We keep getting asked for a small hand valve for ultra-high vacuum lines, from university labs and people who build instruments. They have a line that has to stay open all the time, with a branch off it to a pump, a gauge or a vent, and they want to shut the branch by hand. So it's a tee valve: two side ports in line that are always connected, and a third port at the bottom that opens and shuts. All three ports are CF16 (33.8 mm outside, six 4.4 mm holes on a 27 mm circle, knife edge on 18.3 mm, copper gaskets). The flanges it meets can have their holes at any angle. Figure on 300 a year.

Lines run in the 10⁻⁹ mbar range after a bake, at up to 180 °C with the valve open and 120 °C with it shut. Helium leak must be below 10⁻⁹ mbar l/s, to the outside and across the shut seat, with 1 bar on either side. No passage should have less area than a 5 mm hole. Space is tight: 90 mm at most between the side faces, 135 mm tall when open, 70 mm wide. It hangs on the line, so keep it under 1 kg. It gets worked a few times a day, in any position, often with gloves on: five turns at most, no more than 1 N m to seal, and it has to stay where it's left. Somebody will lean on it, so nothing may yield at 5 N m. Whatever wears should be replaceable with the body still in the line.

We're a small machining and vacuum welding shop. There's no money for moulds or casting patterns, and only one welder does vacuum seams.

**Design reasoning**

**What the vacuum allows**

At 10⁻⁹ mbar nothing may slide through the vacuum wall. A shaft running in an O-ring is short and simple, but it drags gas in at every stroke. I use a bellows instead: vacuum outside it, air inside it, and the whole drive on the air side, where it can be greased. A poppet on the end of the bellows comes down on a flat seat over the bottom port. The side ports open into the space round the bellows, so they stay connected whether the poppet is up or down.

The seat could be metal on metal. That wants something like 100 N per millimetre of seal, about 5 kN on a ring of 16.5 mm mean diameter. One newton metre on the knob gives only about 600 N with the screw chosen below. So the seat seal is an FKM O-ring, 14 x 2.5, in a dovetail groove 1.95 mm deep. It is squeezed 0.55 mm, or 22%, and then the poppet's metal face lands and stops the stroke. I estimate 250 N to squeeze it. A 1 mm cross hole vents the groove.

The lid joint is different, because it always has air on one side. An FKM ring there would pass an estimated 3 x 10⁻⁸ mbar l/s of air. Pumped through one side tube at about 1 l/s, that alone holds the body at 3 x 10⁻⁸ mbar. A copper gasket needs more clamping than a few small screws can give. I choose a silver-plated nickel alloy C-ring, 1.6 mm high, in a recess 1.3 mm deep. At 60 N/mm over 121 mm it needs 7.3 kN, a figure to confirm with its supplier. Four M4 screws at 2.3 N m give about 13 kN, which leaves 5.7 kN for the drive's thrust of up to 4.2 kN. Uneven tightening could use up that margin, so the clamping force has to be measured before release.

**Getting the drive into the height**

I lift the poppet 6.35 mm, about the bore of a port tube, so that the open seat doesn't throttle the branch. Five turns at most then rules out a fine thread: at 1 mm pitch that lift takes more than six. A 3/8-16 UNC screw does it in four. Its lead angle is 3.4 degrees, well under the friction angle of a greased thread, so it stays put without a latch.

With friction of 0.15, thread and collar together need 1.64 N mm per newton of thrust, so 250 N takes 0.41 N m. At 5 N m the thrust is 3 kN, or 4.2 kN if friction falls to 0.10. I size for 4.2 kN.

The stem must slide without turning, or it would wring the bellows. A guide stacked above the lid would add about 25 mm and take the open valve to about 147 mm. So the bronze bush that carries the thread continues down inside the bellows as a sleeve with a hexagon bore. The stem is a 14.94 mm hexagon in that 15 mm bore, with about 7 mm still engaged when shut. The sleeve is 20 mm outside, in a bellows 21.5 mm inside.

The screw turns and the stem doesn't, so a swivel joins them. The screw's collar pushes on a bronze nut screwed into the stem; a washer on a clip lifts the nut on the way up, with 0.15 mm of play. When open, the collar meets the floor of the sleeve's bore, and clip and washer carry none of that stop load. The screw is 17-4PH stainless and both pieces it turns in are bronze, because stainless in bronze doesn't gall as stainless in stainless does.

The bellows is edge-welded 316L, 28 pairs of 0.1 mm diaphragms, 31.5 mm outside. A formed bellows would need more length for this stroke. Mine works about 3.2 mm either way from its free length of some 25 mm. Its 16,800 diaphragms a year justify a stamping die, and about as many seams have to be run by a machine, as one welder can't make them by hand.

**A body from tube**

A 45 mm square block bored to 38 mm would weigh about 0.21 kg more than tube of the same length, and use up the mass limit. So the shell is stock 304L tube, 41.3 x 1.65 mm, between a turned seat cap and a turned body flange. It leaves 3.25 mm round the bellows. At a port's 7.9 mm mouth that gap is worth 81 mm², against 30.5 mm² in the port tube, so the bellows doesn't throttle the line.

The ports are 9.53 x 1.65 mm tube. Each ends in a 316LN insert that carries the knife edge, with a separate bolt ring behind it that turns to any angle. A one-piece flange would fix the hole angle when it is welded. Every seam of the body is TIG without filler, made from inside, so the crevices are left on the air side. Sockets and a spigot locate the pieces for the one welder.

At 300 a year the rest is turned from bar, and milled or broached where needed. The knob is 6061 aluminium, 60.5 mm across with six flutes: 0.41 N m is only 14 N at its rim. O-ring, C-ring, washer, clip, pin and screws are bought.

**Order of work**

Side tubes and body flange are welded to the shell, then the cap with its bottom tube. Each bolt ring goes on before its insert is welded, because it can't go on later. The body is electropolished with the knife edges masked. The bellows is laser-welded to poppet and top ring, then cleaned and leak tested bare.

The greased swivel then goes into the stem from above, the O-ring into the poppet, the C-ring into the body, and the unit is lowered in. The bush is pressed into the bonnet from below. Turning the screw draws the sleeve over the stem. Then come the four screws, the knob and the pin that holds it, set in thread locker. For service the pin is driven out, with the hub backed up so that the line takes no blow. Then the knob and four screws come off and the whole insides lift out.

**Check against the brief**

- Ports: met, CF16 sizes, with rings that turn. Behind the side rings there is 12.5 mm to the shell, so the flange screws go in from the line's side.
- Space: met. 81 mm between side faces, 122.2 mm tall fully open, 60.5 mm wide, against 90, 135 and 70.
- Mass: met by estimate, about 0.8 kg against 1.
- Passages: met. The tightest is the 6.23 mm tube bore, 30.5 mm² against 19.6.
- Turns, torque, staying put: met, at just over four turns of the five allowed, an estimated 0.41 N m of 1, and a thread that locks itself in any position. The grip with gloves is to be tried.
- Strength at 5 N m: to be proof tested. At 4.2 kN the screw's relief sees 98 MPa (43 mm²), the stem 52 (80 mm²), the nut's shoulder 81 (52 mm²) and the seat cap about 85 in bending, as an average across its middle, with more at the edge of its hole. At the open stop the collar puts up to 165 MPa on the bush (25 mm²). The bonnet bends under its screws, and needs the test most; its stress and the peak at the cap's hole must be worked out first. In the knob, a set screw would hold the torque on one edge of its tip, at most 2.4 mm off the axis, with over 2 kN, and dent the shank. So a 3 mm spring pin goes through hub and shank instead: 5 N m across the 7 mm shank shears its 4.5 mm² of wall at about 160 MPa.
- Pressure: with the branch under vacuum, to be tested. With the branch at air, probably missed: scaled by length from the lid ring, the FKM seat passes about 1 x 10⁻⁸ mbar l/s, which holds the line near 10⁻⁸ mbar. That is the price of sealing by hand at under 1 N m, and it stays open until you answer the question below.
- Helium leak: to the outside, to be tested. Across the seat, missed once helium has soaked through the rubber; only a quick reading can come in under the limit, and that is to be tested too. A metal seat would cure this and the pressure, but 5 kN x 1.64 mm is 8.2 N m: would you allow that and a stronger drive, or keep the rubber?
- Bake: to be tested. I rate the valve at 200 °C open and 150 °C shut.
- Daily use: to be cycle tested. The bellows' inner welds are the likely limit on life.
- Service in the line: met for both seals, the bellows unit and the drive. The C-ring is renewed at each opening. The seat face is welded into the body, but the poppet meets it without turning. At 4.2 kN the flat outside the O-ring groove alone (147 mm²) would press with 29 MPa, and 304L yields at about 170. So I don't count the face among what wears; the cycle test must bear that out. A scratch deep enough to leak would still cost the body.
- Your shop: no moulds or patterns, met, as all that isn't bought is cut or stamped from bar, tube and sheet. Eight body seams a valve make 2,400 a year for one welder, to be timed on a first batch. The bellows is unsettled: would you pay for its die, seam machine and laser, or have a bellows maker supply it?

Three more weak spots. The arms are 40.5 mm, where plain tees commonly have 38, so the valve won't replace one without moving the line. The swivel nut's shoulder holds only about 1.5 times the collar's drag, so it relies on thread locker. The press fit alone keeps the bush from turning. Both must be shown to hold at 5 N m after a bake.

The model that follows has the rubber seat, and neither a metal one nor the stronger drive for it. Your answer on that has to come before its release.

design.py (build123d, millimetres) builds the pieces and their assembly, and ends with product, the parts list, where each made piece names the folder of its shop programs. Its other words: bodies: what moves as one, the first standing still; joins: how the copies of a body hold; joints: a tree, each at 0 in the pose drawn; flexible: thin and springy; stops: copies that meet at the end of a range; loops: pins that close a linkage; springs: their two ends; order: each copy with the way it comes from, and how far; show: about six seconds of the product at work; stands: false if it is held, hung or bolted down; mounted: what a wall, door or bench holds; part_of: the larger machine; yearly: how many are made in a year; spec: the ratings, loads, sizes and flows of such a product; tolerances: datums, sizes and fits that matter, by piece.

FILE: design.py
"""Manual bellows-sealed tee valve with three rotatable CF16 flanges."""
from math import radians, tan

from build123d import *


# Ports: rotatable CF16 (1.33 inch) flanges on 3/8 x 0.065 inch tube; depths from the mating face
PORT_REACH = 40.5  # from the crossing of the axes to each face
CF_D, CF_T, CF_CHAMFER = 33.8, 7.3, 0.7
CF_HOLES, CF_HOLE, CF_SINK, CF_PCD = 6, 4.4, 4.8, 27
CF_RECESS, CF_FLOOR = 21.4, 1.2
KNIFE_D, KNIFE_TIP, KNIFE_ANGLE = 18.3, 0.65, 20
CF_BORE = 19.1
CF_SHOULDER = 4
PLAY, EDGE, LEAD_IN = 0.1, 0.2, 0.4  # on the diameter of a register; edge break; chamfer where pieces enter
INSERT_D, INSERT_HUB, INSERT_BACK = CF_RECESS - PLAY, CF_BORE - PLAY, 6.5
KNIFE_ROOT = KNIFE_D - 2 * (CF_FLOOR - KNIFE_TIP) * tan(radians(KNIFE_ANGLE))
KNIFE_HEEL = KNIFE_TIP + (INSERT_D - KNIFE_D) / 2 * tan(radians(KNIFE_ANGLE))
TUBE_D, TUBE_WALL = 9.53, 1.65
TUBE_BORE = TUBE_D - 2 * TUBE_WALL
SOCKET_D, WELD_BORE, TUBE_END = 9.6, 7.9, 2.6

# Body: a shell of 1 5/8 x 0.065 inch tube between the seat cap and the body flange
SHELL_D, SHELL_BORE = 41.3, 38
SHELL_PLAY = 0.25  # on the diameter, where spigot and socket take the unmachined tube
CAP_Z, CAP_RIM = 24.6, 3
CAP_SPIGOT, SEAT_D, CAP_H, CAP_SOCKET = 5, 26, 9, 7.5  # the spigot's upper edge is the weld seam
FLANGE_Z, FLANGE_D, FLANGE_T, SEAM = 65.5, 56.4, 6.5, 0.3
PORT_SOCKET, SHELL_SOCKET = 0.9, 1.5  # depths of the seats for side tubes and shell
FLANGE_BORE, FUNNEL_W, FUNNEL_H = 34, 1, 1.7  # the funnel leads the bellows in
REGISTER_D, REGISTER_DEPTH = 43, 1.25  # centres the top ring in flange and bonnet
SHELL_Z = CAP_Z + CAP_RIM
SHELL_L = FLANGE_Z + SHELL_SOCKET - SHELL_Z
SIDE_TUBE_L = PORT_REACH - TUBE_END - SHELL_D / 2 + PORT_SOCKET
BOTTOM_TUBE_L = CAP_Z + CAP_SOCKET - TUBE_END

# Bonnet seal: a silver-plated metal C-ring, open to the air side. It seats at 60 N/mm, 7.3 kN in all;
# the four screws give 13 kN at 2.3 N m, so the joint stays shut under the drive's full thrust.
SEAL_ID, SEAL_FREE, SEAL_W, SEAL_PLY = 37, 1.6, 1.4, 0.25
SEAL_WALL, SEAL_DEPTH = 40.2, 1.3  # its recess, whose depth alone sets the squeeze
STEP_D, STEP_H = SEAL_ID - 2 * PLAY, 1  # the top ring's step inside it
NIP = 0.15  # the top ring's rim is so much thicker than both registers: the screws clamp it first

# Bonnet
BONNET_T, BONNET_CHAMFER = 9.2, 0.6
BOLTS, BOLT_PCD, BOLT_ANGLE = 4, 49.5, 45
BOLT_HOLE, NOTCH_W, NOTCH_DEPTH = 4.3, 7.3, 4.4
BOLT_D, BOLT_PITCH, BOLT_L, BOLT_HEAD, BOLT_KEY = 4, 0.7, 10, 7, 3
VENT_D, VENT_R = 1.8, 11.4
BONNET_Z = FLANGE_Z + FLANGE_T + NIP

# Drive: a self-locking screw in a bronze bush, four turns from shut to open.
# 0.4 N m seals the seat; a hand's full 5 N m puts 3 to 4.2 kN on swivel nut, stem and seat cap.
THREAD_D, PITCH = 9.525, 25.4 / 16  # 3/8-16 UNC
TURNS_TO_SHUT, TURNS_TO_OPEN = 2.5, 1.5
BUSH_SEAT, BUSH_CHAMFER = 17.5, 0.7
BUSH_D = BUSH_SEAT + 0.05  # press fit; bronze and 304 grow alike in a bake, and the sleeve's shoulder takes the thrust
BUSH_THREAD_L, SLEEVE_D = 14.5, 20
GUIDE_AF, GUIDE_PILOT, GUIDE_DEPTH = 15, 15.2, 20  # the hexagon in the sleeve guides and keys the stem
CHIP_ROOM_D, CHIP_ROOM_W = 17.6, 4  # the broach runs out here
BUSH_L = GUIDE_DEPTH + BUSH_THREAD_L
BUSH_Z = BONNET_Z + BONNET_T - BUSH_L
SLEEVE_L = BONNET_Z + REGISTER_DEPTH - BUSH_Z

# Swivel: the screw's collar pushes on a bronze nut in the stem; a washer on a clip pulls under it
NUT_D, NUT_PITCH, NUT_THREAD_L, NUT_RELIEF_D, NUT_SHOULDER = 12, 1, 6, 10.6, 8  # M12 x 1
NUT_HEAD_D, NUT_AF, NUT_HEX_H, NUT_L = 14.5, 13, 3, 12  # a socket reaches it through the bellows
JOURNAL_D, COLLAR_D, COLLAR_T, END_PLAY = 5, 11.5, 2, 0.15
WASHER_D, WASHER_BORE, WASHER_T = 10, 5.3, 1  # ISO 7089
CLIP_D, CLIP_T, CLIP_GROOVE, CLIP_GROOVE_W, CLIP_H = 9, 0.7, 4, 0.75, 1.5  # DIN 6799
JOURNAL_L = CLIP_H + CLIP_T + WASHER_T + END_PLAY + NUT_L
COLLAR_TOP = JOURNAL_L + COLLAR_T
SCREW_Z = BUSH_Z + GUIDE_DEPTH - TURNS_TO_OPEN * PITCH - COLLAR_TOP
NUT_Z = SCREW_Z + JOURNAL_L - END_PLAY - NUT_L  # off the seat it lies on the washer

# Poppet and stem; heights from the poppet's face
NOSE_D, NOSE_H, POPPET_T = 24, 4, 6
SEAT_RING_ID, SEAT_CORD = 14, 2.5  # squeezed 22%, in a groove 84% full
DOVETAIL_MOUTH, DOVETAIL_LIP, DOVETAIL_DEPTH, DOVETAIL_ANGLE = 2.1, 0.2, 1.95, 24
SLOT_L, SLOT_W, SLOT_DEPTH = 10.5, 3, 3  # a blade holds the poppet here while the nut is tightened
GROOVE_VENT, GROOVE_VENT_H = 1, 1.25
STEM_AF, STEM_D, STEM_FOOT = GUIDE_AF - 0.06, 16.9, 6.3
STEM_THREAD_L, STEM_HOLE_DEPTH = 9, 14.5
DOVETAIL_R = (SEAT_RING_ID + SEAT_CORD) / 2
DOVETAIL_FLOOR = DOVETAIL_MOUTH + 2 * DOVETAIL_DEPTH * tan(radians(DOVETAIL_ANGLE))
POPPET_Z = CAP_Z + CAP_H + TURNS_TO_SHUT * PITCH
STEM_TOP = NUT_Z + NUT_SHOULDER - POPPET_Z

# Edge-welded bellows between two weld lips; it has its free length at mid-stroke
BELLOWS_OD, BELLOWS_ID, BELLOWS_PAIRS, PAIR_PITCH, PLY = 31.5, 21.5, 28, 0.9, 0.1
LIP_ROOT, LIP_T = 29, 0.5
TOP_RING_H, TOP_RING_BORE, TOP_RING_FLOOR = 5.5, 25, 1.5
TOP_RING_T = 2 * REGISTER_DEPTH + NIP
TOP_RING_Z = BONNET_Z + REGISTER_DEPTH - TOP_RING_H
BELLOWS_Z = POPPET_Z + POPPET_T
BELLOWS_L = TOP_RING_Z - BELLOWS_Z

# Knob; heights from the hub's face
KNOB_Z, KNOB_H = 86.4, 33.4
HUB_D, HUB_H = 34, 14.3
GRIP_D, GRIP_H, GRIP_TAPER = 60.5, 17.2, 7.5
CROWN_D, CROWN_R, BEVEL_ANGLE = 51.5, 360, 30
DISH_D, DISH_DEPTH = 28.6, 0.6
FLUTES, FLUTE_R, FLUTE_DEPTH, FLUTE_BLEND, FLUTE_SINK = 6, 6.35, 3.2, 0.5, 19.4
GRIP_TOP = HUB_H + GRIP_H
GRIP_TOP_D = GRIP_D - 2 * GRIP_H * tan(radians(GRIP_TAPER))
CROWN_H = GRIP_TOP + (GRIP_TOP_D - CROWN_D) / 2 * tan(radians(BEVEL_ANGLE))
FLUTE_FOOT = GRIP_D / 2 - FLUTE_DEPTH + FLUTE_R
FLUTE_HEAD = GRIP_TOP_D / 2 - FLUTE_DEPTH + FLUTE_R
FLUTE_SINK_DEPTH = FLUTE_SINK / 2 * tan(radians(BEVEL_ANGLE))
KNOB_BORE, KNOB_BORE_DEPTH, DRILL_POINT = 7, 21, 140
PIN_D, PIN_L, PIN_WALL, PIN_H, PIN_ANGLE = 3, 30, 0.6, 7, 120  # a spring pin through hub and shank takes the torque

# Drive screw; heights from the tip of its journal
RELIEF_D, RELIEF_W, THREAD_CHAMFER = 7.4, 3.2, 1
SHANK_D, SHANK_L = KNOB_BORE - 0.04, 17
THREAD_TOP = KNOB_Z - SCREW_Z
SCREW_L = THREAD_TOP + SHANK_L

ON_BASE = (Align.CENTER, Align.CENTER, Align.MIN)


def boss(d, start, end, mode=Mode.ADD):
    """Adds a cylinder on the axis, between two heights."""
    with Locations((0, 0, start)):
        Cylinder(d / 2, end - start, align=ON_BASE, mode=mode)


def bore(d, start, end):
    boss(d, start, end, Mode.SUBTRACT)


def blind_hole(d, depth, mouth=Plane.XY):
    """A hole along the normal of its mouth that ends in the drill's point."""
    point = d / 2 / tan(radians(DRILL_POINT / 2))
    with Locations(mouth):
        bore(d, 0, depth - point)
        with Locations((0, 0, depth - point)):
            Cone(d / 2, 0, point, align=ON_BASE, mode=Mode.SUBTRACT)


def rims(builder, d, *heights):
    """The circular edges of one diameter at the given heights."""
    circles = builder.edges().filter_by(GeomType.CIRCLE)
    return [e for e in circles for z in heights if abs(2 * e.radius - d) + abs(e.arc_center.Z - z) < 1e-4]


def make_bolt_ring():
    with BuildPart() as ring:
        boss(CF_D, 0, CF_T)
        chamfer(rims(ring, CF_D, 0, CF_T), CF_CHAMFER)
        bore(CF_BORE, 0, CF_T)
        bore(CF_RECESS, 0, CF_SHOULDER)
        with Locations(Pos(Z=CF_T), Rot(X=180)), PolarLocations(CF_PCD / 2, CF_HOLES):
            CounterSinkHole(CF_HOLE / 2, CF_SINK / 2, counter_sink_angle=90)
    return ring.part


def make_flange_insert():
    with BuildPart() as insert:
        with BuildSketch(Plane.XZ):
            Polygon((0, CF_FLOOR), (KNIFE_ROOT / 2, CF_FLOOR), (KNIFE_D / 2, KNIFE_TIP), (INSERT_D / 2, KNIFE_HEEL),
                    (INSERT_D / 2, CF_SHOULDER), (0, CF_SHOULDER), align=None)
        revolve(axis=Axis.Z)
        boss(INSERT_HUB, CF_SHOULDER, INSERT_BACK)
        bore(WELD_BORE, 0, TUBE_END)
        bore(SOCKET_D, TUBE_END, INSERT_BACK)
    return insert.part


def tube(d, inside, length):
    with BuildPart() as piece:
        boss(d, 0, length)
        bore(inside, 0, length)
    return piece.part


def make_side_tube():
    return tube(TUBE_D, TUBE_BORE, SIDE_TUBE_L)


def make_bottom_tube():
    return tube(TUBE_D, TUBE_BORE, BOTTOM_TUBE_L)


def make_bellows():
    return tube(BELLOWS_OD, BELLOWS_ID, BELLOWS_L)  # the envelope of the diaphragms


def make_shell():
    with BuildPart() as shell:
        boss(SHELL_D, 0, SHELL_L)
        bore(SHELL_BORE, 0, SHELL_L)
        with Locations((0, 0, PORT_REACH - SHELL_Z)), Locations(Rot(Y=90), Rot(Y=-90)):
            bore(WELD_BORE, 0, SHELL_D)
            bore(SOCKET_D, SHELL_D / 2 - PORT_SOCKET, SHELL_D)
    return shell.part


def make_seat_cap():
    with BuildPart() as cap:
        boss(SHELL_D, 0, CAP_RIM)
        boss(SHELL_BORE - SHELL_PLAY, CAP_RIM, CAP_RIM + CAP_SPIGOT)
        boss(SEAT_D, CAP_RIM, CAP_H)
        bore(SOCKET_D, 0, CAP_SOCKET)
        bore(WELD_BORE, CAP_SOCKET, CAP_H)
    return cap.part


def make_body_flange():
    floor = FLANGE_T - REGISTER_DEPTH
    with BuildPart() as flange:
        boss(FLANGE_D, 0, FLANGE_T)
        chamfer(rims(flange, FLANGE_D, 0), EDGE)
        chamfer(rims(flange, FLANGE_D, FLANGE_T), SEAM)
        bore(FLANGE_BORE, 0, FLANGE_T)
        bore(SHELL_D + SHELL_PLAY, 0, SHELL_SOCKET)
        bore(REGISTER_D, floor, FLANGE_T)
        chamfer(rims(flange, REGISTER_D, FLANGE_T), LEAD_IN)
        bore(SEAL_WALL, floor - SEAL_DEPTH, floor)
        with Locations((0, 0, floor - SEAL_DEPTH - FUNNEL_H)):
            Cone(FLANGE_BORE / 2, FLANGE_BORE / 2 + FUNNEL_W, FUNNEL_H, align=ON_BASE, mode=Mode.SUBTRACT)
        with PolarLocations(BOLT_PCD / 2, BOLTS, BOLT_ANGLE):
            Hole(BOLT_D / 2)
    return flange.part


def make_bonnet():
    with BuildPart() as bonnet:
        boss(FLANGE_D, 0, BONNET_T)
        chamfer(rims(bonnet, FLANGE_D, BONNET_T), BONNET_CHAMFER)
        chamfer(rims(bonnet, FLANGE_D, 0), SEAM)
        bore(REGISTER_D, 0, REGISTER_DEPTH)
        bore(BUSH_SEAT, 0, BONNET_T)
        chamfer(rims(bonnet, BUSH_SEAT, REGISTER_DEPTH) + rims(bonnet, REGISTER_D, 0), LEAD_IN)
        with BuildSketch(Plane.XY.offset(BONNET_T)):  # seats of the screw heads, open to the rim
            with PolarLocations((BOLT_PCD + NOTCH_W) / 2, BOLTS, BOLT_ANGLE):
                SlotCenterToCenter(NOTCH_W, NOTCH_W)
        extrude(amount=-NOTCH_DEPTH, mode=Mode.SUBTRACT)
        with PolarLocations(BOLT_PCD / 2, BOLTS, BOLT_ANGLE):
            Hole(BOLT_HOLE / 2)
        with Locations((VENT_R, 0)):  # the bellows breathes here
            Hole(VENT_D / 2)
    return bonnet.part


def make_threaded_bush():
    with BuildPart() as bush:
        boss(SLEEVE_D, 0, SLEEVE_L)
        boss(BUSH_D, SLEEVE_L, BUSH_L)
        chamfer(rims(bush, BUSH_D, BUSH_L), BUSH_CHAMFER)
        chamfer(rims(bush, SLEEVE_D, 0), LEAD_IN)
        bore(THREAD_D, 0, BUSH_L)
        bore(CHIP_ROOM_D, GUIDE_DEPTH - CHIP_ROOM_W, GUIDE_DEPTH)
        with BuildSketch():
            Circle(GUIDE_PILOT / 2)
            RegularPolygon(GUIDE_AF / 2, 6, major_radius=False)
        extrude(amount=GUIDE_DEPTH, mode=Mode.SUBTRACT)
    return bush.part


def make_top_ring():
    seal_face = TOP_RING_H - TOP_RING_T
    with BuildPart() as ring:
        boss(BELLOWS_OD, 0, LIP_T)
        boss(LIP_ROOT, LIP_T, TOP_RING_H)
        boss(STEP_D, seal_face - STEP_H, seal_face)
        boss(REGISTER_D - PLAY, seal_face, TOP_RING_H)
        chamfer(rims(ring, REGISTER_D - PLAY, seal_face, TOP_RING_H) + rims(ring, STEP_D, seal_face - STEP_H), LEAD_IN)
        bore(BELLOWS_ID, 0, TOP_RING_FLOOR)
        bore(TOP_RING_BORE, TOP_RING_FLOOR, TOP_RING_H)  # opens to the vent
    return ring.part


def make_poppet():
    with BuildPart() as poppet:
        boss(STEM_D, STEM_FOOT, STEM_TOP)
        chamfer(rims(poppet, STEM_D, STEM_TOP), (STEM_D - NUT_HEAD_D) / 2)
        with BuildSketch():
            RegularPolygon(STEM_AF / 2, 6, major_radius=False)
        extrude(amount=STEM_TOP, mode=Mode.INTERSECT)
        boss(STEM_D, POPPET_T, STEM_FOOT)
        boss(BELLOWS_OD, POPPET_T - LIP_T, POPPET_T)
        boss(LIP_ROOT, NOSE_H, POPPET_T)
        boss(NOSE_D, 0, NOSE_H)
        chamfer(rims(poppet, NOSE_D, 0), EDGE)
        blind_hole(NUT_D - NUT_PITCH, STEM_HOLE_DEPTH, Pos(Z=STEM_TOP) * Rot(X=180))
        bore(NUT_D, STEM_TOP - STEM_THREAD_L, STEM_TOP)
        with BuildSketch(Plane.XZ), Locations((DOVETAIL_R, DOVETAIL_DEPTH / 2)):  # keeps the seat O-ring
            Trapezoid(DOVETAIL_FLOOR, DOVETAIL_DEPTH, 90 - DOVETAIL_ANGLE, rotation=180)
        revolve(axis=Axis.Z, mode=Mode.SUBTRACT)
        fillet([e for side in (-1, 1) for e in rims(poppet, 2 * DOVETAIL_R + side * DOVETAIL_MOUTH, 0)], DOVETAIL_LIP)
        with BuildSketch():
            SlotOverall(SLOT_L, SLOT_W)
        extrude(amount=SLOT_DEPTH, mode=Mode.SUBTRACT)
        with BuildSketch(Plane.YZ), Locations((0, GROOVE_VENT_H)):  # vents each corner of the groove to its own side
            Circle(GROOVE_VENT / 2)
        extrude(amount=NOSE_D, mode=Mode.SUBTRACT)
    return poppet.part


def make_swivel_nut():
    with BuildPart() as nut:
        boss(NUT_HEAD_D, NUT_SHOULDER, NUT_L)
        chamfer(rims(nut, NUT_HEAD_D, NUT_L), LEAD_IN)
        with BuildSketch():
            RegularPolygon(NUT_AF / 2, 6, major_radius=False)
        extrude(amount=NUT_L, mode=Mode.INTERSECT)
        boss(NUT_HEAD_D, NUT_SHOULDER, NUT_L - NUT_HEX_H)
        boss(NUT_RELIEF_D, NUT_THREAD_L, NUT_SHOULDER)
        boss(NUT_D, 0, NUT_THREAD_L)
        chamfer(rims(nut, NUT_D, 0), (NUT_D - NUT_RELIEF_D) / 2)
        bore(JOURNAL_D + PLAY, 0, NUT_L)
        chamfer(rims(nut, JOURNAL_D + PLAY, NUT_L), LEAD_IN)
    return nut.part


def make_drive_screw():
    with BuildPart() as screw:
        boss(JOURNAL_D, 0, CLIP_H)
        boss(CLIP_GROOVE, CLIP_H, CLIP_H + CLIP_GROOVE_W)
        boss(JOURNAL_D, CLIP_H + CLIP_GROOVE_W, JOURNAL_L)
        boss(COLLAR_D, JOURNAL_L, COLLAR_TOP)
        boss(RELIEF_D, COLLAR_TOP, COLLAR_TOP + RELIEF_W)
        boss(THREAD_D, COLLAR_TOP + RELIEF_W, THREAD_TOP)
        boss(SHANK_D, THREAD_TOP, SCREW_L)
        chamfer(rims(screw, THREAD_D, THREAD_TOP), THREAD_CHAMFER)
        chamfer(rims(screw, JOURNAL_D, 0) + rims(screw, SHANK_D, SCREW_L), LEAD_IN)
        chamfer(rims(screw, COLLAR_D, JOURNAL_L, COLLAR_TOP), EDGE)
        with Locations(Pos(Z=THREAD_TOP + PIN_H) * Rot(Y=90)):  # for the knob's pin
            Hole(PIN_D / 2)
    return screw.part


def make_knob():
    reach = GRIP_D / 2 + 1
    bevel_foot = CROWN_H - (reach - CROWN_D / 2) * tan(radians(BEVEL_ANGLE))
    with BuildPart() as knob:
        with BuildSketch(Plane.XY.offset(HUB_H)):
            Circle(GRIP_D / 2)
        extrude(amount=KNOB_H - HUB_H, taper=GRIP_TAPER)
        with BuildPart(mode=Mode.PRIVATE) as flute:  # leans with the grip
            with BuildSketch(Plane.XY.offset(HUB_H)):
                Circle(FLUTE_R)
            extrude(amount=KNOB_H, dir=Vector(0, 0, 1).rotate(Axis.Y, -GRIP_TAPER))
        with PolarLocations(FLUTE_FOOT, FLUTES):
            add(flute.part, mode=Mode.SUBTRACT)
        fillet([e for e in knob.edges() if e.bounding_box().size.Z > GRIP_H], FLUTE_BLEND)
        with BuildSketch(Plane.XZ):  # bevel, domed crown and dish
            with BuildLine():
                Polyline((DISH_D / 2, KNOB_H), (DISH_D / 2, KNOB_H - DISH_DEPTH), (0, KNOB_H - DISH_DEPTH), (0, 0),
                         (reach, 0), (reach, bevel_foot), (CROWN_D / 2, CROWN_H))
                RadiusArc((DISH_D / 2, KNOB_H), (CROWN_D / 2, CROWN_H), CROWN_R)
            make_face()
        revolve(axis=Axis.Z, mode=Mode.INTERSECT)
        with Locations((0, 0, KNOB_H - FLUTE_SINK_DEPTH)), PolarLocations(FLUTE_HEAD, FLUTES):
            Cone(0, FLUTE_SINK / 2, FLUTE_SINK_DEPTH, align=ON_BASE, mode=Mode.SUBTRACT)
        boss(HUB_D, 0, HUB_H)
        blind_hole(KNOB_BORE, KNOB_BORE_DEPTH)
        with Locations(Pos(Z=PIN_H) * Rot(Y=90)):
            Hole(PIN_D / 2)
    return knob.part


def make_bonnet_screw():
    with BuildPart() as screw:
        boss(BOLT_D, -BOLT_L, 0)
        boss(BOLT_HEAD, 0, BOLT_D)
        chamfer(rims(screw, BOLT_HEAD, BOLT_D) + rims(screw, BOLT_D, -BOLT_L), BOLT_D / 10)
        with BuildSketch(Plane.XY.offset(BOLT_D)):
            RegularPolygon(BOLT_KEY / 2, 6, major_radius=False)
        extrude(amount=-BOLT_D / 2, mode=Mode.SUBTRACT)
    return screw.part


def make_knob_pin():
    return tube(PIN_D, PIN_D - 2 * PIN_WALL, PIN_L)  # as driven in, its slot closed


def make_thrust_washer():
    return tube(WASHER_D, WASHER_BORE, WASHER_T)


def make_retaining_clip():
    with BuildPart() as clip:
        with BuildSketch():
            Circle(CLIP_D / 2)
            Circle(CLIP_GROOVE / 2, mode=Mode.SUBTRACT)
            Rectangle(CLIP_D, 0.8 * CLIP_GROOVE, align=(Align.MIN, Align.CENTER), mode=Mode.SUBTRACT)
        extrude(amount=CLIP_T)
    return clip.part


def make_bonnet_seal():
    with BuildPart() as ring:  # as squeezed
        with BuildSketch(Plane.XZ), Locations(((SEAL_ID + SEAL_W) / 2, SEAL_DEPTH / 2)):
            SlotOverall(SEAL_W, SEAL_DEPTH)
            SlotOverall(SEAL_W - 2 * SEAL_PLY, SEAL_DEPTH - 2 * SEAL_PLY, mode=Mode.SUBTRACT)
            Rectangle(SEAL_W, SEAL_DEPTH / 2, align=(Align.MIN, Align.CENTER), mode=Mode.SUBTRACT)
        revolve(axis=Axis.Z)
    return ring.part


def make_seat_o_ring():
    with BuildPart() as ring:
        Torus(DOVETAIL_R, SEAT_CORD / 2)
    return ring.part


if __name__ == "__main__":
    sides = [Rot(Z=turn) * Pos(-PORT_REACH, 0, PORT_REACH) * Rot(Y=90) for turn in (0, 180)]
    ports = [Location(), *sides]
    bolts = PolarLocations(BOLT_PCD / 2, BOLTS, BOLT_ANGLE)
    turned = Rot(Z=PIN_ANGLE)
    head_z = BONNET_Z + BONNET_T - NOTCH_DEPTH
    seal_z = FLANGE_Z + FLANGE_T - REGISTER_DEPTH - SEAL_DEPTH
    seat_ring_z = POPPET_Z + DOVETAIL_DEPTH - SEAT_CORD / 2
    assembly = Compound(children=[
        Pos(Z=SHELL_Z) * make_shell(),  # Shell-1
        Pos(Z=CAP_Z) * make_seat_cap(),  # Seat cap-1
        Pos(Z=FLANGE_Z) * make_body_flange(),  # Body flange-1
        Pos(Z=TUBE_END) * make_bottom_tube(),  # Bottom tube-1
        *[port * Pos(Z=TUBE_END) * make_side_tube() for port in sides],  # Side tube
        *[port * make_flange_insert() for port in ports],  # Flange insert
        *[port * make_bolt_ring() for port in ports],  # Bolt ring
        Pos(Z=seal_z) * make_bonnet_seal(),  # Bonnet seal-1
        Pos(Z=TOP_RING_Z) * make_top_ring(),  # Top ring-1
        Pos(Z=BELLOWS_Z) * make_bellows(),  # Bellows-1
        Pos(Z=POPPET_Z) * make_poppet(),  # Poppet-1
        Pos(Z=seat_ring_z) * make_seat_o_ring(),  # Seat O-ring-1
        Pos(Z=NUT_Z) * make_swivel_nut(),  # Swivel nut-1
        turned * Pos(Z=SCREW_Z) * make_drive_screw(),  # Drive screw-1
        Pos(Z=SCREW_Z + CLIP_H + CLIP_T) * make_thrust_washer(),  # Thrust washer-1
        Pos(Z=SCREW_Z + CLIP_H) * make_retaining_clip(),  # Retaining clip-1
        Pos(Z=BUSH_Z) * make_threaded_bush(),  # Threaded bush-1
        Pos(Z=BONNET_Z) * make_bonnet(),  # Bonnet-1
        *[place * Pos(Z=head_z) * make_bonnet_screw() for place in bolts],  # Bonnet screw
        turned * Pos(Z=KNOB_Z) * make_knob(),  # Knob-1
        turned * Pos(-PIN_L / 2, 0, KNOB_Z + PIN_H) * Rot(Y=90) * make_knob_pin(),  # Knob pin-1
    ])

SHUT, OPEN = -360 * TURNS_TO_SHUT, 360 * TURNS_TO_OPEN
UP, DOWN, LEFT, RIGHT = [0, 0, 1], [0, 0, -1], [-1, 0, 0], [1, 0, 0]
PIN_WAY = list(Vector(RIGHT).rotate(Axis.Z, PIN_ANGLE))
PORT_FACES = {1: ([0, 0, 0], DOWN), 2: ([-PORT_REACH, 0, PORT_REACH], LEFT), 3: ([PORT_REACH, 0, PORT_REACH], RIGHT)}
VACUUM_STEEL = {"material": "stainless steel 304L", "finish": "stainless"}
WETTED = ["Shell-1", "Seat cap-1", "Body flange-1", "Bottom tube-1", "Side tube-1", "Side tube-2", "Flange insert-1",
          "Flange insert-2", "Flange insert-3", "Top ring-1", "Bellows-1", "Poppet-1", "Seat O-ring-1", "Bonnet seal-1"]

product = {
    "name": "Manual UHV tee valve, CF16",
    "yearly": 300,
    "pieces": {
        "Shell": {"folder": "shell", **VACUUM_STEEL},
        "Seat cap": {"folder": "seat_cap", **VACUUM_STEEL},
        "Body flange": {"folder": "body_flange", **VACUUM_STEEL},
        "Bottom tube": {"folder": "bottom_tube", **VACUUM_STEEL},
        "Side tube": {"folder": "side_tube", **VACUUM_STEEL},
        "Flange insert": {"folder": "flange_insert", "material": "stainless steel 316LN", "finish": "stainless"},
        "Top ring": {"folder": "top_ring", **VACUUM_STEEL},
        "Poppet": {"folder": "poppet", "material": "stainless steel 316LN", "finish": "stainless", "threads": [
            {"male": False, "d": NUT_D, "pitch": NUT_PITCH, "from": [0, 0, STEM_TOP], "to": [0, 0, STEM_TOP - STEM_THREAD_L]}]},
        "Bellows": {"folder": "bellows", "material": "stainless steel 316L", "finish": "stainless"},
        "Bolt ring": {"folder": "bolt_ring", "material": "stainless steel 304", "finish": "stainless"},
        "Bonnet": {"folder": "bonnet", "material": "stainless steel 304", "finish": "stainless"},
        "Threaded bush": {"folder": "threaded_bush", "material": "bronze CuAl10", "finish": "bronze", "threads": [
            {"male": False, "d": THREAD_D, "pitch": PITCH, "from": [0, 0, GUIDE_DEPTH], "to": [0, 0, BUSH_L]}]},
        "Drive screw": {"folder": "drive_screw", "material": "stainless steel 17-4PH", "finish": "stainless", "threads": [
            {"male": True, "d": THREAD_D, "pitch": PITCH, "from": [0, 0, COLLAR_TOP + RELIEF_W], "to": [0, 0, THREAD_TOP]}]},
        "Knob": {"folder": "knob", "material": "aluminium 6061-T6", "finish": "grey anodised aluminium"},
        "Swivel nut": {"folder": "swivel_nut", "material": "bronze CuAl10", "finish": "bronze", "threads": [
            {"male": True, "d": NUT_D, "pitch": NUT_PITCH, "from": [0, 0, 0], "to": [0, 0, NUT_THREAD_L]}]},
        "Bonnet seal": {"bought": f"metal seal C-ring {SEAL_ID} x {SEAL_FREE} x {SEAL_PLY}, for outer pressure, silver-plated",
                        "material": "nickel alloy X-750", "finish": "silver", "grams": 0.9},
        "Seat O-ring": {"bought": f"ORING {SEAT_RING_ID}x{SEAT_CORD}", "material": "rubber FKM"},
        "Thrust washer": {"bought": f"ISO7089 M{JOURNAL_D}", "material": "stainless steel 316", "finish": "stainless"},
        "Retaining clip": {"bought": f"DIN6799 {CLIP_GROOVE}", "material": "stainless spring steel 301",
                           "finish": "stainless", "flexible": True},
        # class A4-80, with anti-seize
        "Bonnet screw": {"bought": f"ISO4762 M{BOLT_D}x{BOLT_L}", "material": "stainless steel 316", "finish": "stainless"},
        "Knob pin": {"bought": f"ISO8752 {PIN_D}x{PIN_L}", "material": "stainless spring steel 301",
                     "finish": "stainless", "flexible": True},
    },
    "bodies": {
        "body": ["Shell-1"],
        "spindle": ["Drive screw-1", "Thrust washer-1", "Retaining clip-1", "Knob-1", "Knob pin-1"],
        "poppet": ["Poppet-1", "Seat O-ring-1", "Swivel nut-1"],
    },
    "joins": [
        # TIG without filler, all from inside
        ["Body flange-1", "Shell-1", "weld"], ["Seat cap-1", "Shell-1", "weld"],
        ["Bottom tube-1", "Seat cap-1", "weld"], ["Flange insert-1", "Bottom tube-1", "weld"],
        ["Side tube-1", "Shell-1", "weld"], ["Flange insert-2", "Side tube-1", "weld"],
        ["Side tube-2", "Shell-1", "weld"], ["Flange insert-3", "Side tube-2", "weld"],
        ["Bellows-1", "Top ring-1", "weld"],
        ["Threaded bush-1", "Bonnet-1", "press"],
        ["Retaining clip-1", "Drive screw-1", "snap"],
        # removable high-temperature thread locker; the nut's shoulder alone holds only 1.5 times the collar's drag
        ["Knob pin-1", "Knob-1", "glue"], ["Swivel nut-1", "Poppet-1", "glue"],
    ],
    "tolerances": {  # the press fit alone keeps the bush, and with it stem and bellows, from turning
        "Threaded bush": {"features": [{"at": [BUSH_D / 2, 0, BUSH_L - BONNET_T / 2], "size": "js7"}]},
        "Bonnet": {"features": [{"at": [0, BUSH_SEAT / 2, BONNET_T / 2], "size": "H7"}]},
    },
    "joints": [
        {"name": "knob", "type": "screw", "on": "body", "moves": "spindle", "at": [0, 0, BUSH_Z], "axis": UP,
         "pitch": PITCH, "range": [SHUT, OPEN]},
        # the hexagon stem slides in the sleeve of the bush, so the swivel can't wring the bellows
        {"name": "lift", "type": "slide", "on": "body", "moves": "poppet", "at": [0, 0, POPPET_Z], "axis": UP,
         "range": [-TURNS_TO_SHUT * PITCH, TURNS_TO_OPEN * PITCH]},
    ],
    # the swivel; on the seat the knob turns a tenth of a turn more, to take up its end play
    "loops": [{"between": ["poppet", "spindle"], "at": [0, 0, NUT_Z + NUT_L / 2], "axis": UP}],
    "stops": [{"joint": "knob", "at": OPEN, "between": ["Drive screw-1", "Threaded bush-1"]},
              {"joint": "knob", "at": SHUT, "between": ["Poppet-1", "Seat cap-1"]}],
    "springs": [{"copy": "Bellows-1", "from": ["poppet", [0, 0, BELLOWS_Z]], "to": ["body", [0, 0, TOP_RING_Z]]}],
    "order": [
        {"put": ["Shell-1"]},
        {"put": ["Side tube-1"], "from": LEFT, "travel": 10},
        {"put": ["Side tube-2"], "from": RIGHT, "travel": 10},
        {"put": ["Body flange-1"], "from": UP, "travel": 10},
        {"group": "seat", "steps": [{"put": ["Seat cap-1"]}, {"put": ["Bottom tube-1"], "from": DOWN, "travel": 10}]},
        {"put": ["@seat"], "from": DOWN, "travel": 10},
        *[{"put": [f"{piece}-{n}"], "from": way, "travel": 15}
          for n, (at, way) in PORT_FACES.items() for piece in ("Bolt ring", "Flange insert")],
        {"put": ["Bonnet seal-1"], "from": UP, "travel": 10},
        {"group": "swivel", "steps": [  # with high-temperature grease
            {"put": ["Drive screw-1"]},
            {"put": ["Swivel nut-1"], "from": DOWN, "travel": 20},
            {"put": ["Thrust washer-1"], "from": DOWN, "travel": 10},
            {"put": ["Retaining clip-1"], "from": LEFT, "travel": 15}]},
        {"group": "bellows unit", "steps": [
            {"put": ["Poppet-1"]},
            {"put": ["Bellows-1"], "from": UP, "travel": 20},
            {"put": ["Top ring-1"], "from": UP, "travel": 10},  # these three are welded, cleaned and leak tested bare
            {"put": ["@swivel"], "from": UP, "travel": 35},  # the nut is tightened to 4 N m, and comes out for service
            {"put": ["Seat O-ring-1"], "from": DOWN, "travel": 10}]},
        {"put": ["@bellows unit"], "from": UP, "travel": 50},
        {"group": "bonnet", "steps": [{"put": ["Bonnet-1"]}, {"put": ["Threaded bush-1"], "from": DOWN, "travel": 20}]},
        {"put": ["@bonnet"], "from": UP, "travel": 60},  # greased; turning the screw draws its sleeve over the stem
        {"put": [f"Bonnet screw-{n + 1}" for n in range(BOLTS)], "from": UP, "travel": 40},
        {"put": ["Knob-1"], "from": UP, "travel": 25},
        {"put": ["Knob pin-1"], "from": PIN_WAY, "travel": 35},
    ],
    "show": [{"move": {"knob": SHUT}, "seconds": 2}, {"move": {"knob": OPEN}, "seconds": 2.5},
             {"move": {"knob": 0}, "seconds": 1.5}],
    "stands": False,
    "mounted": [f"Bolt ring-{n}" for n in PORT_FACES],
    "part_of": "vacuum line",
    "spec": {
        "mates": [[f"Bolt ring-{n}", "CF16 flange", at, way] for n, (at, way) in PORT_FACES.items()],
        "vacuum": WETTED, "wetted": WETTED, "mbar": 1e-9, "bar": 1,
        "bake_c": 200, "range_c": [0, 150],  # baked open; 150 at most when shut
        "size": [2 * PORT_REACH, GRIP_D, KNOB_Z + KNOB_H], "grams": 800,
        "work": [{"drive": "knob", "by": "hand", "out": "lift", "travel": (OPEN - SHUT) / 360 * PITCH, "newtons": 250}],
        # a hand's full torque; the 1 bar presses on the shell from outside
        "loads": [{"joint": "knob", "newton_metres": 5}, {"in": "Shell-1", "bar": 1}],
        "flows": [
            {"of": "vacuum", "bar": 1, "in": [0, 0, CF_T], "out": [PORT_REACH - CF_T, 0, PORT_REACH],
             "open": {"knob": OPEN}, "shut": {"knob": SHUT}, "bore": 6},
            {"of": "vacuum", "bar": 1, "in": [CF_T - PORT_REACH, 0, PORT_REACH], "out": [PORT_REACH - CF_T, 0, PORT_REACH],
             "bore": 6}],
    },
}
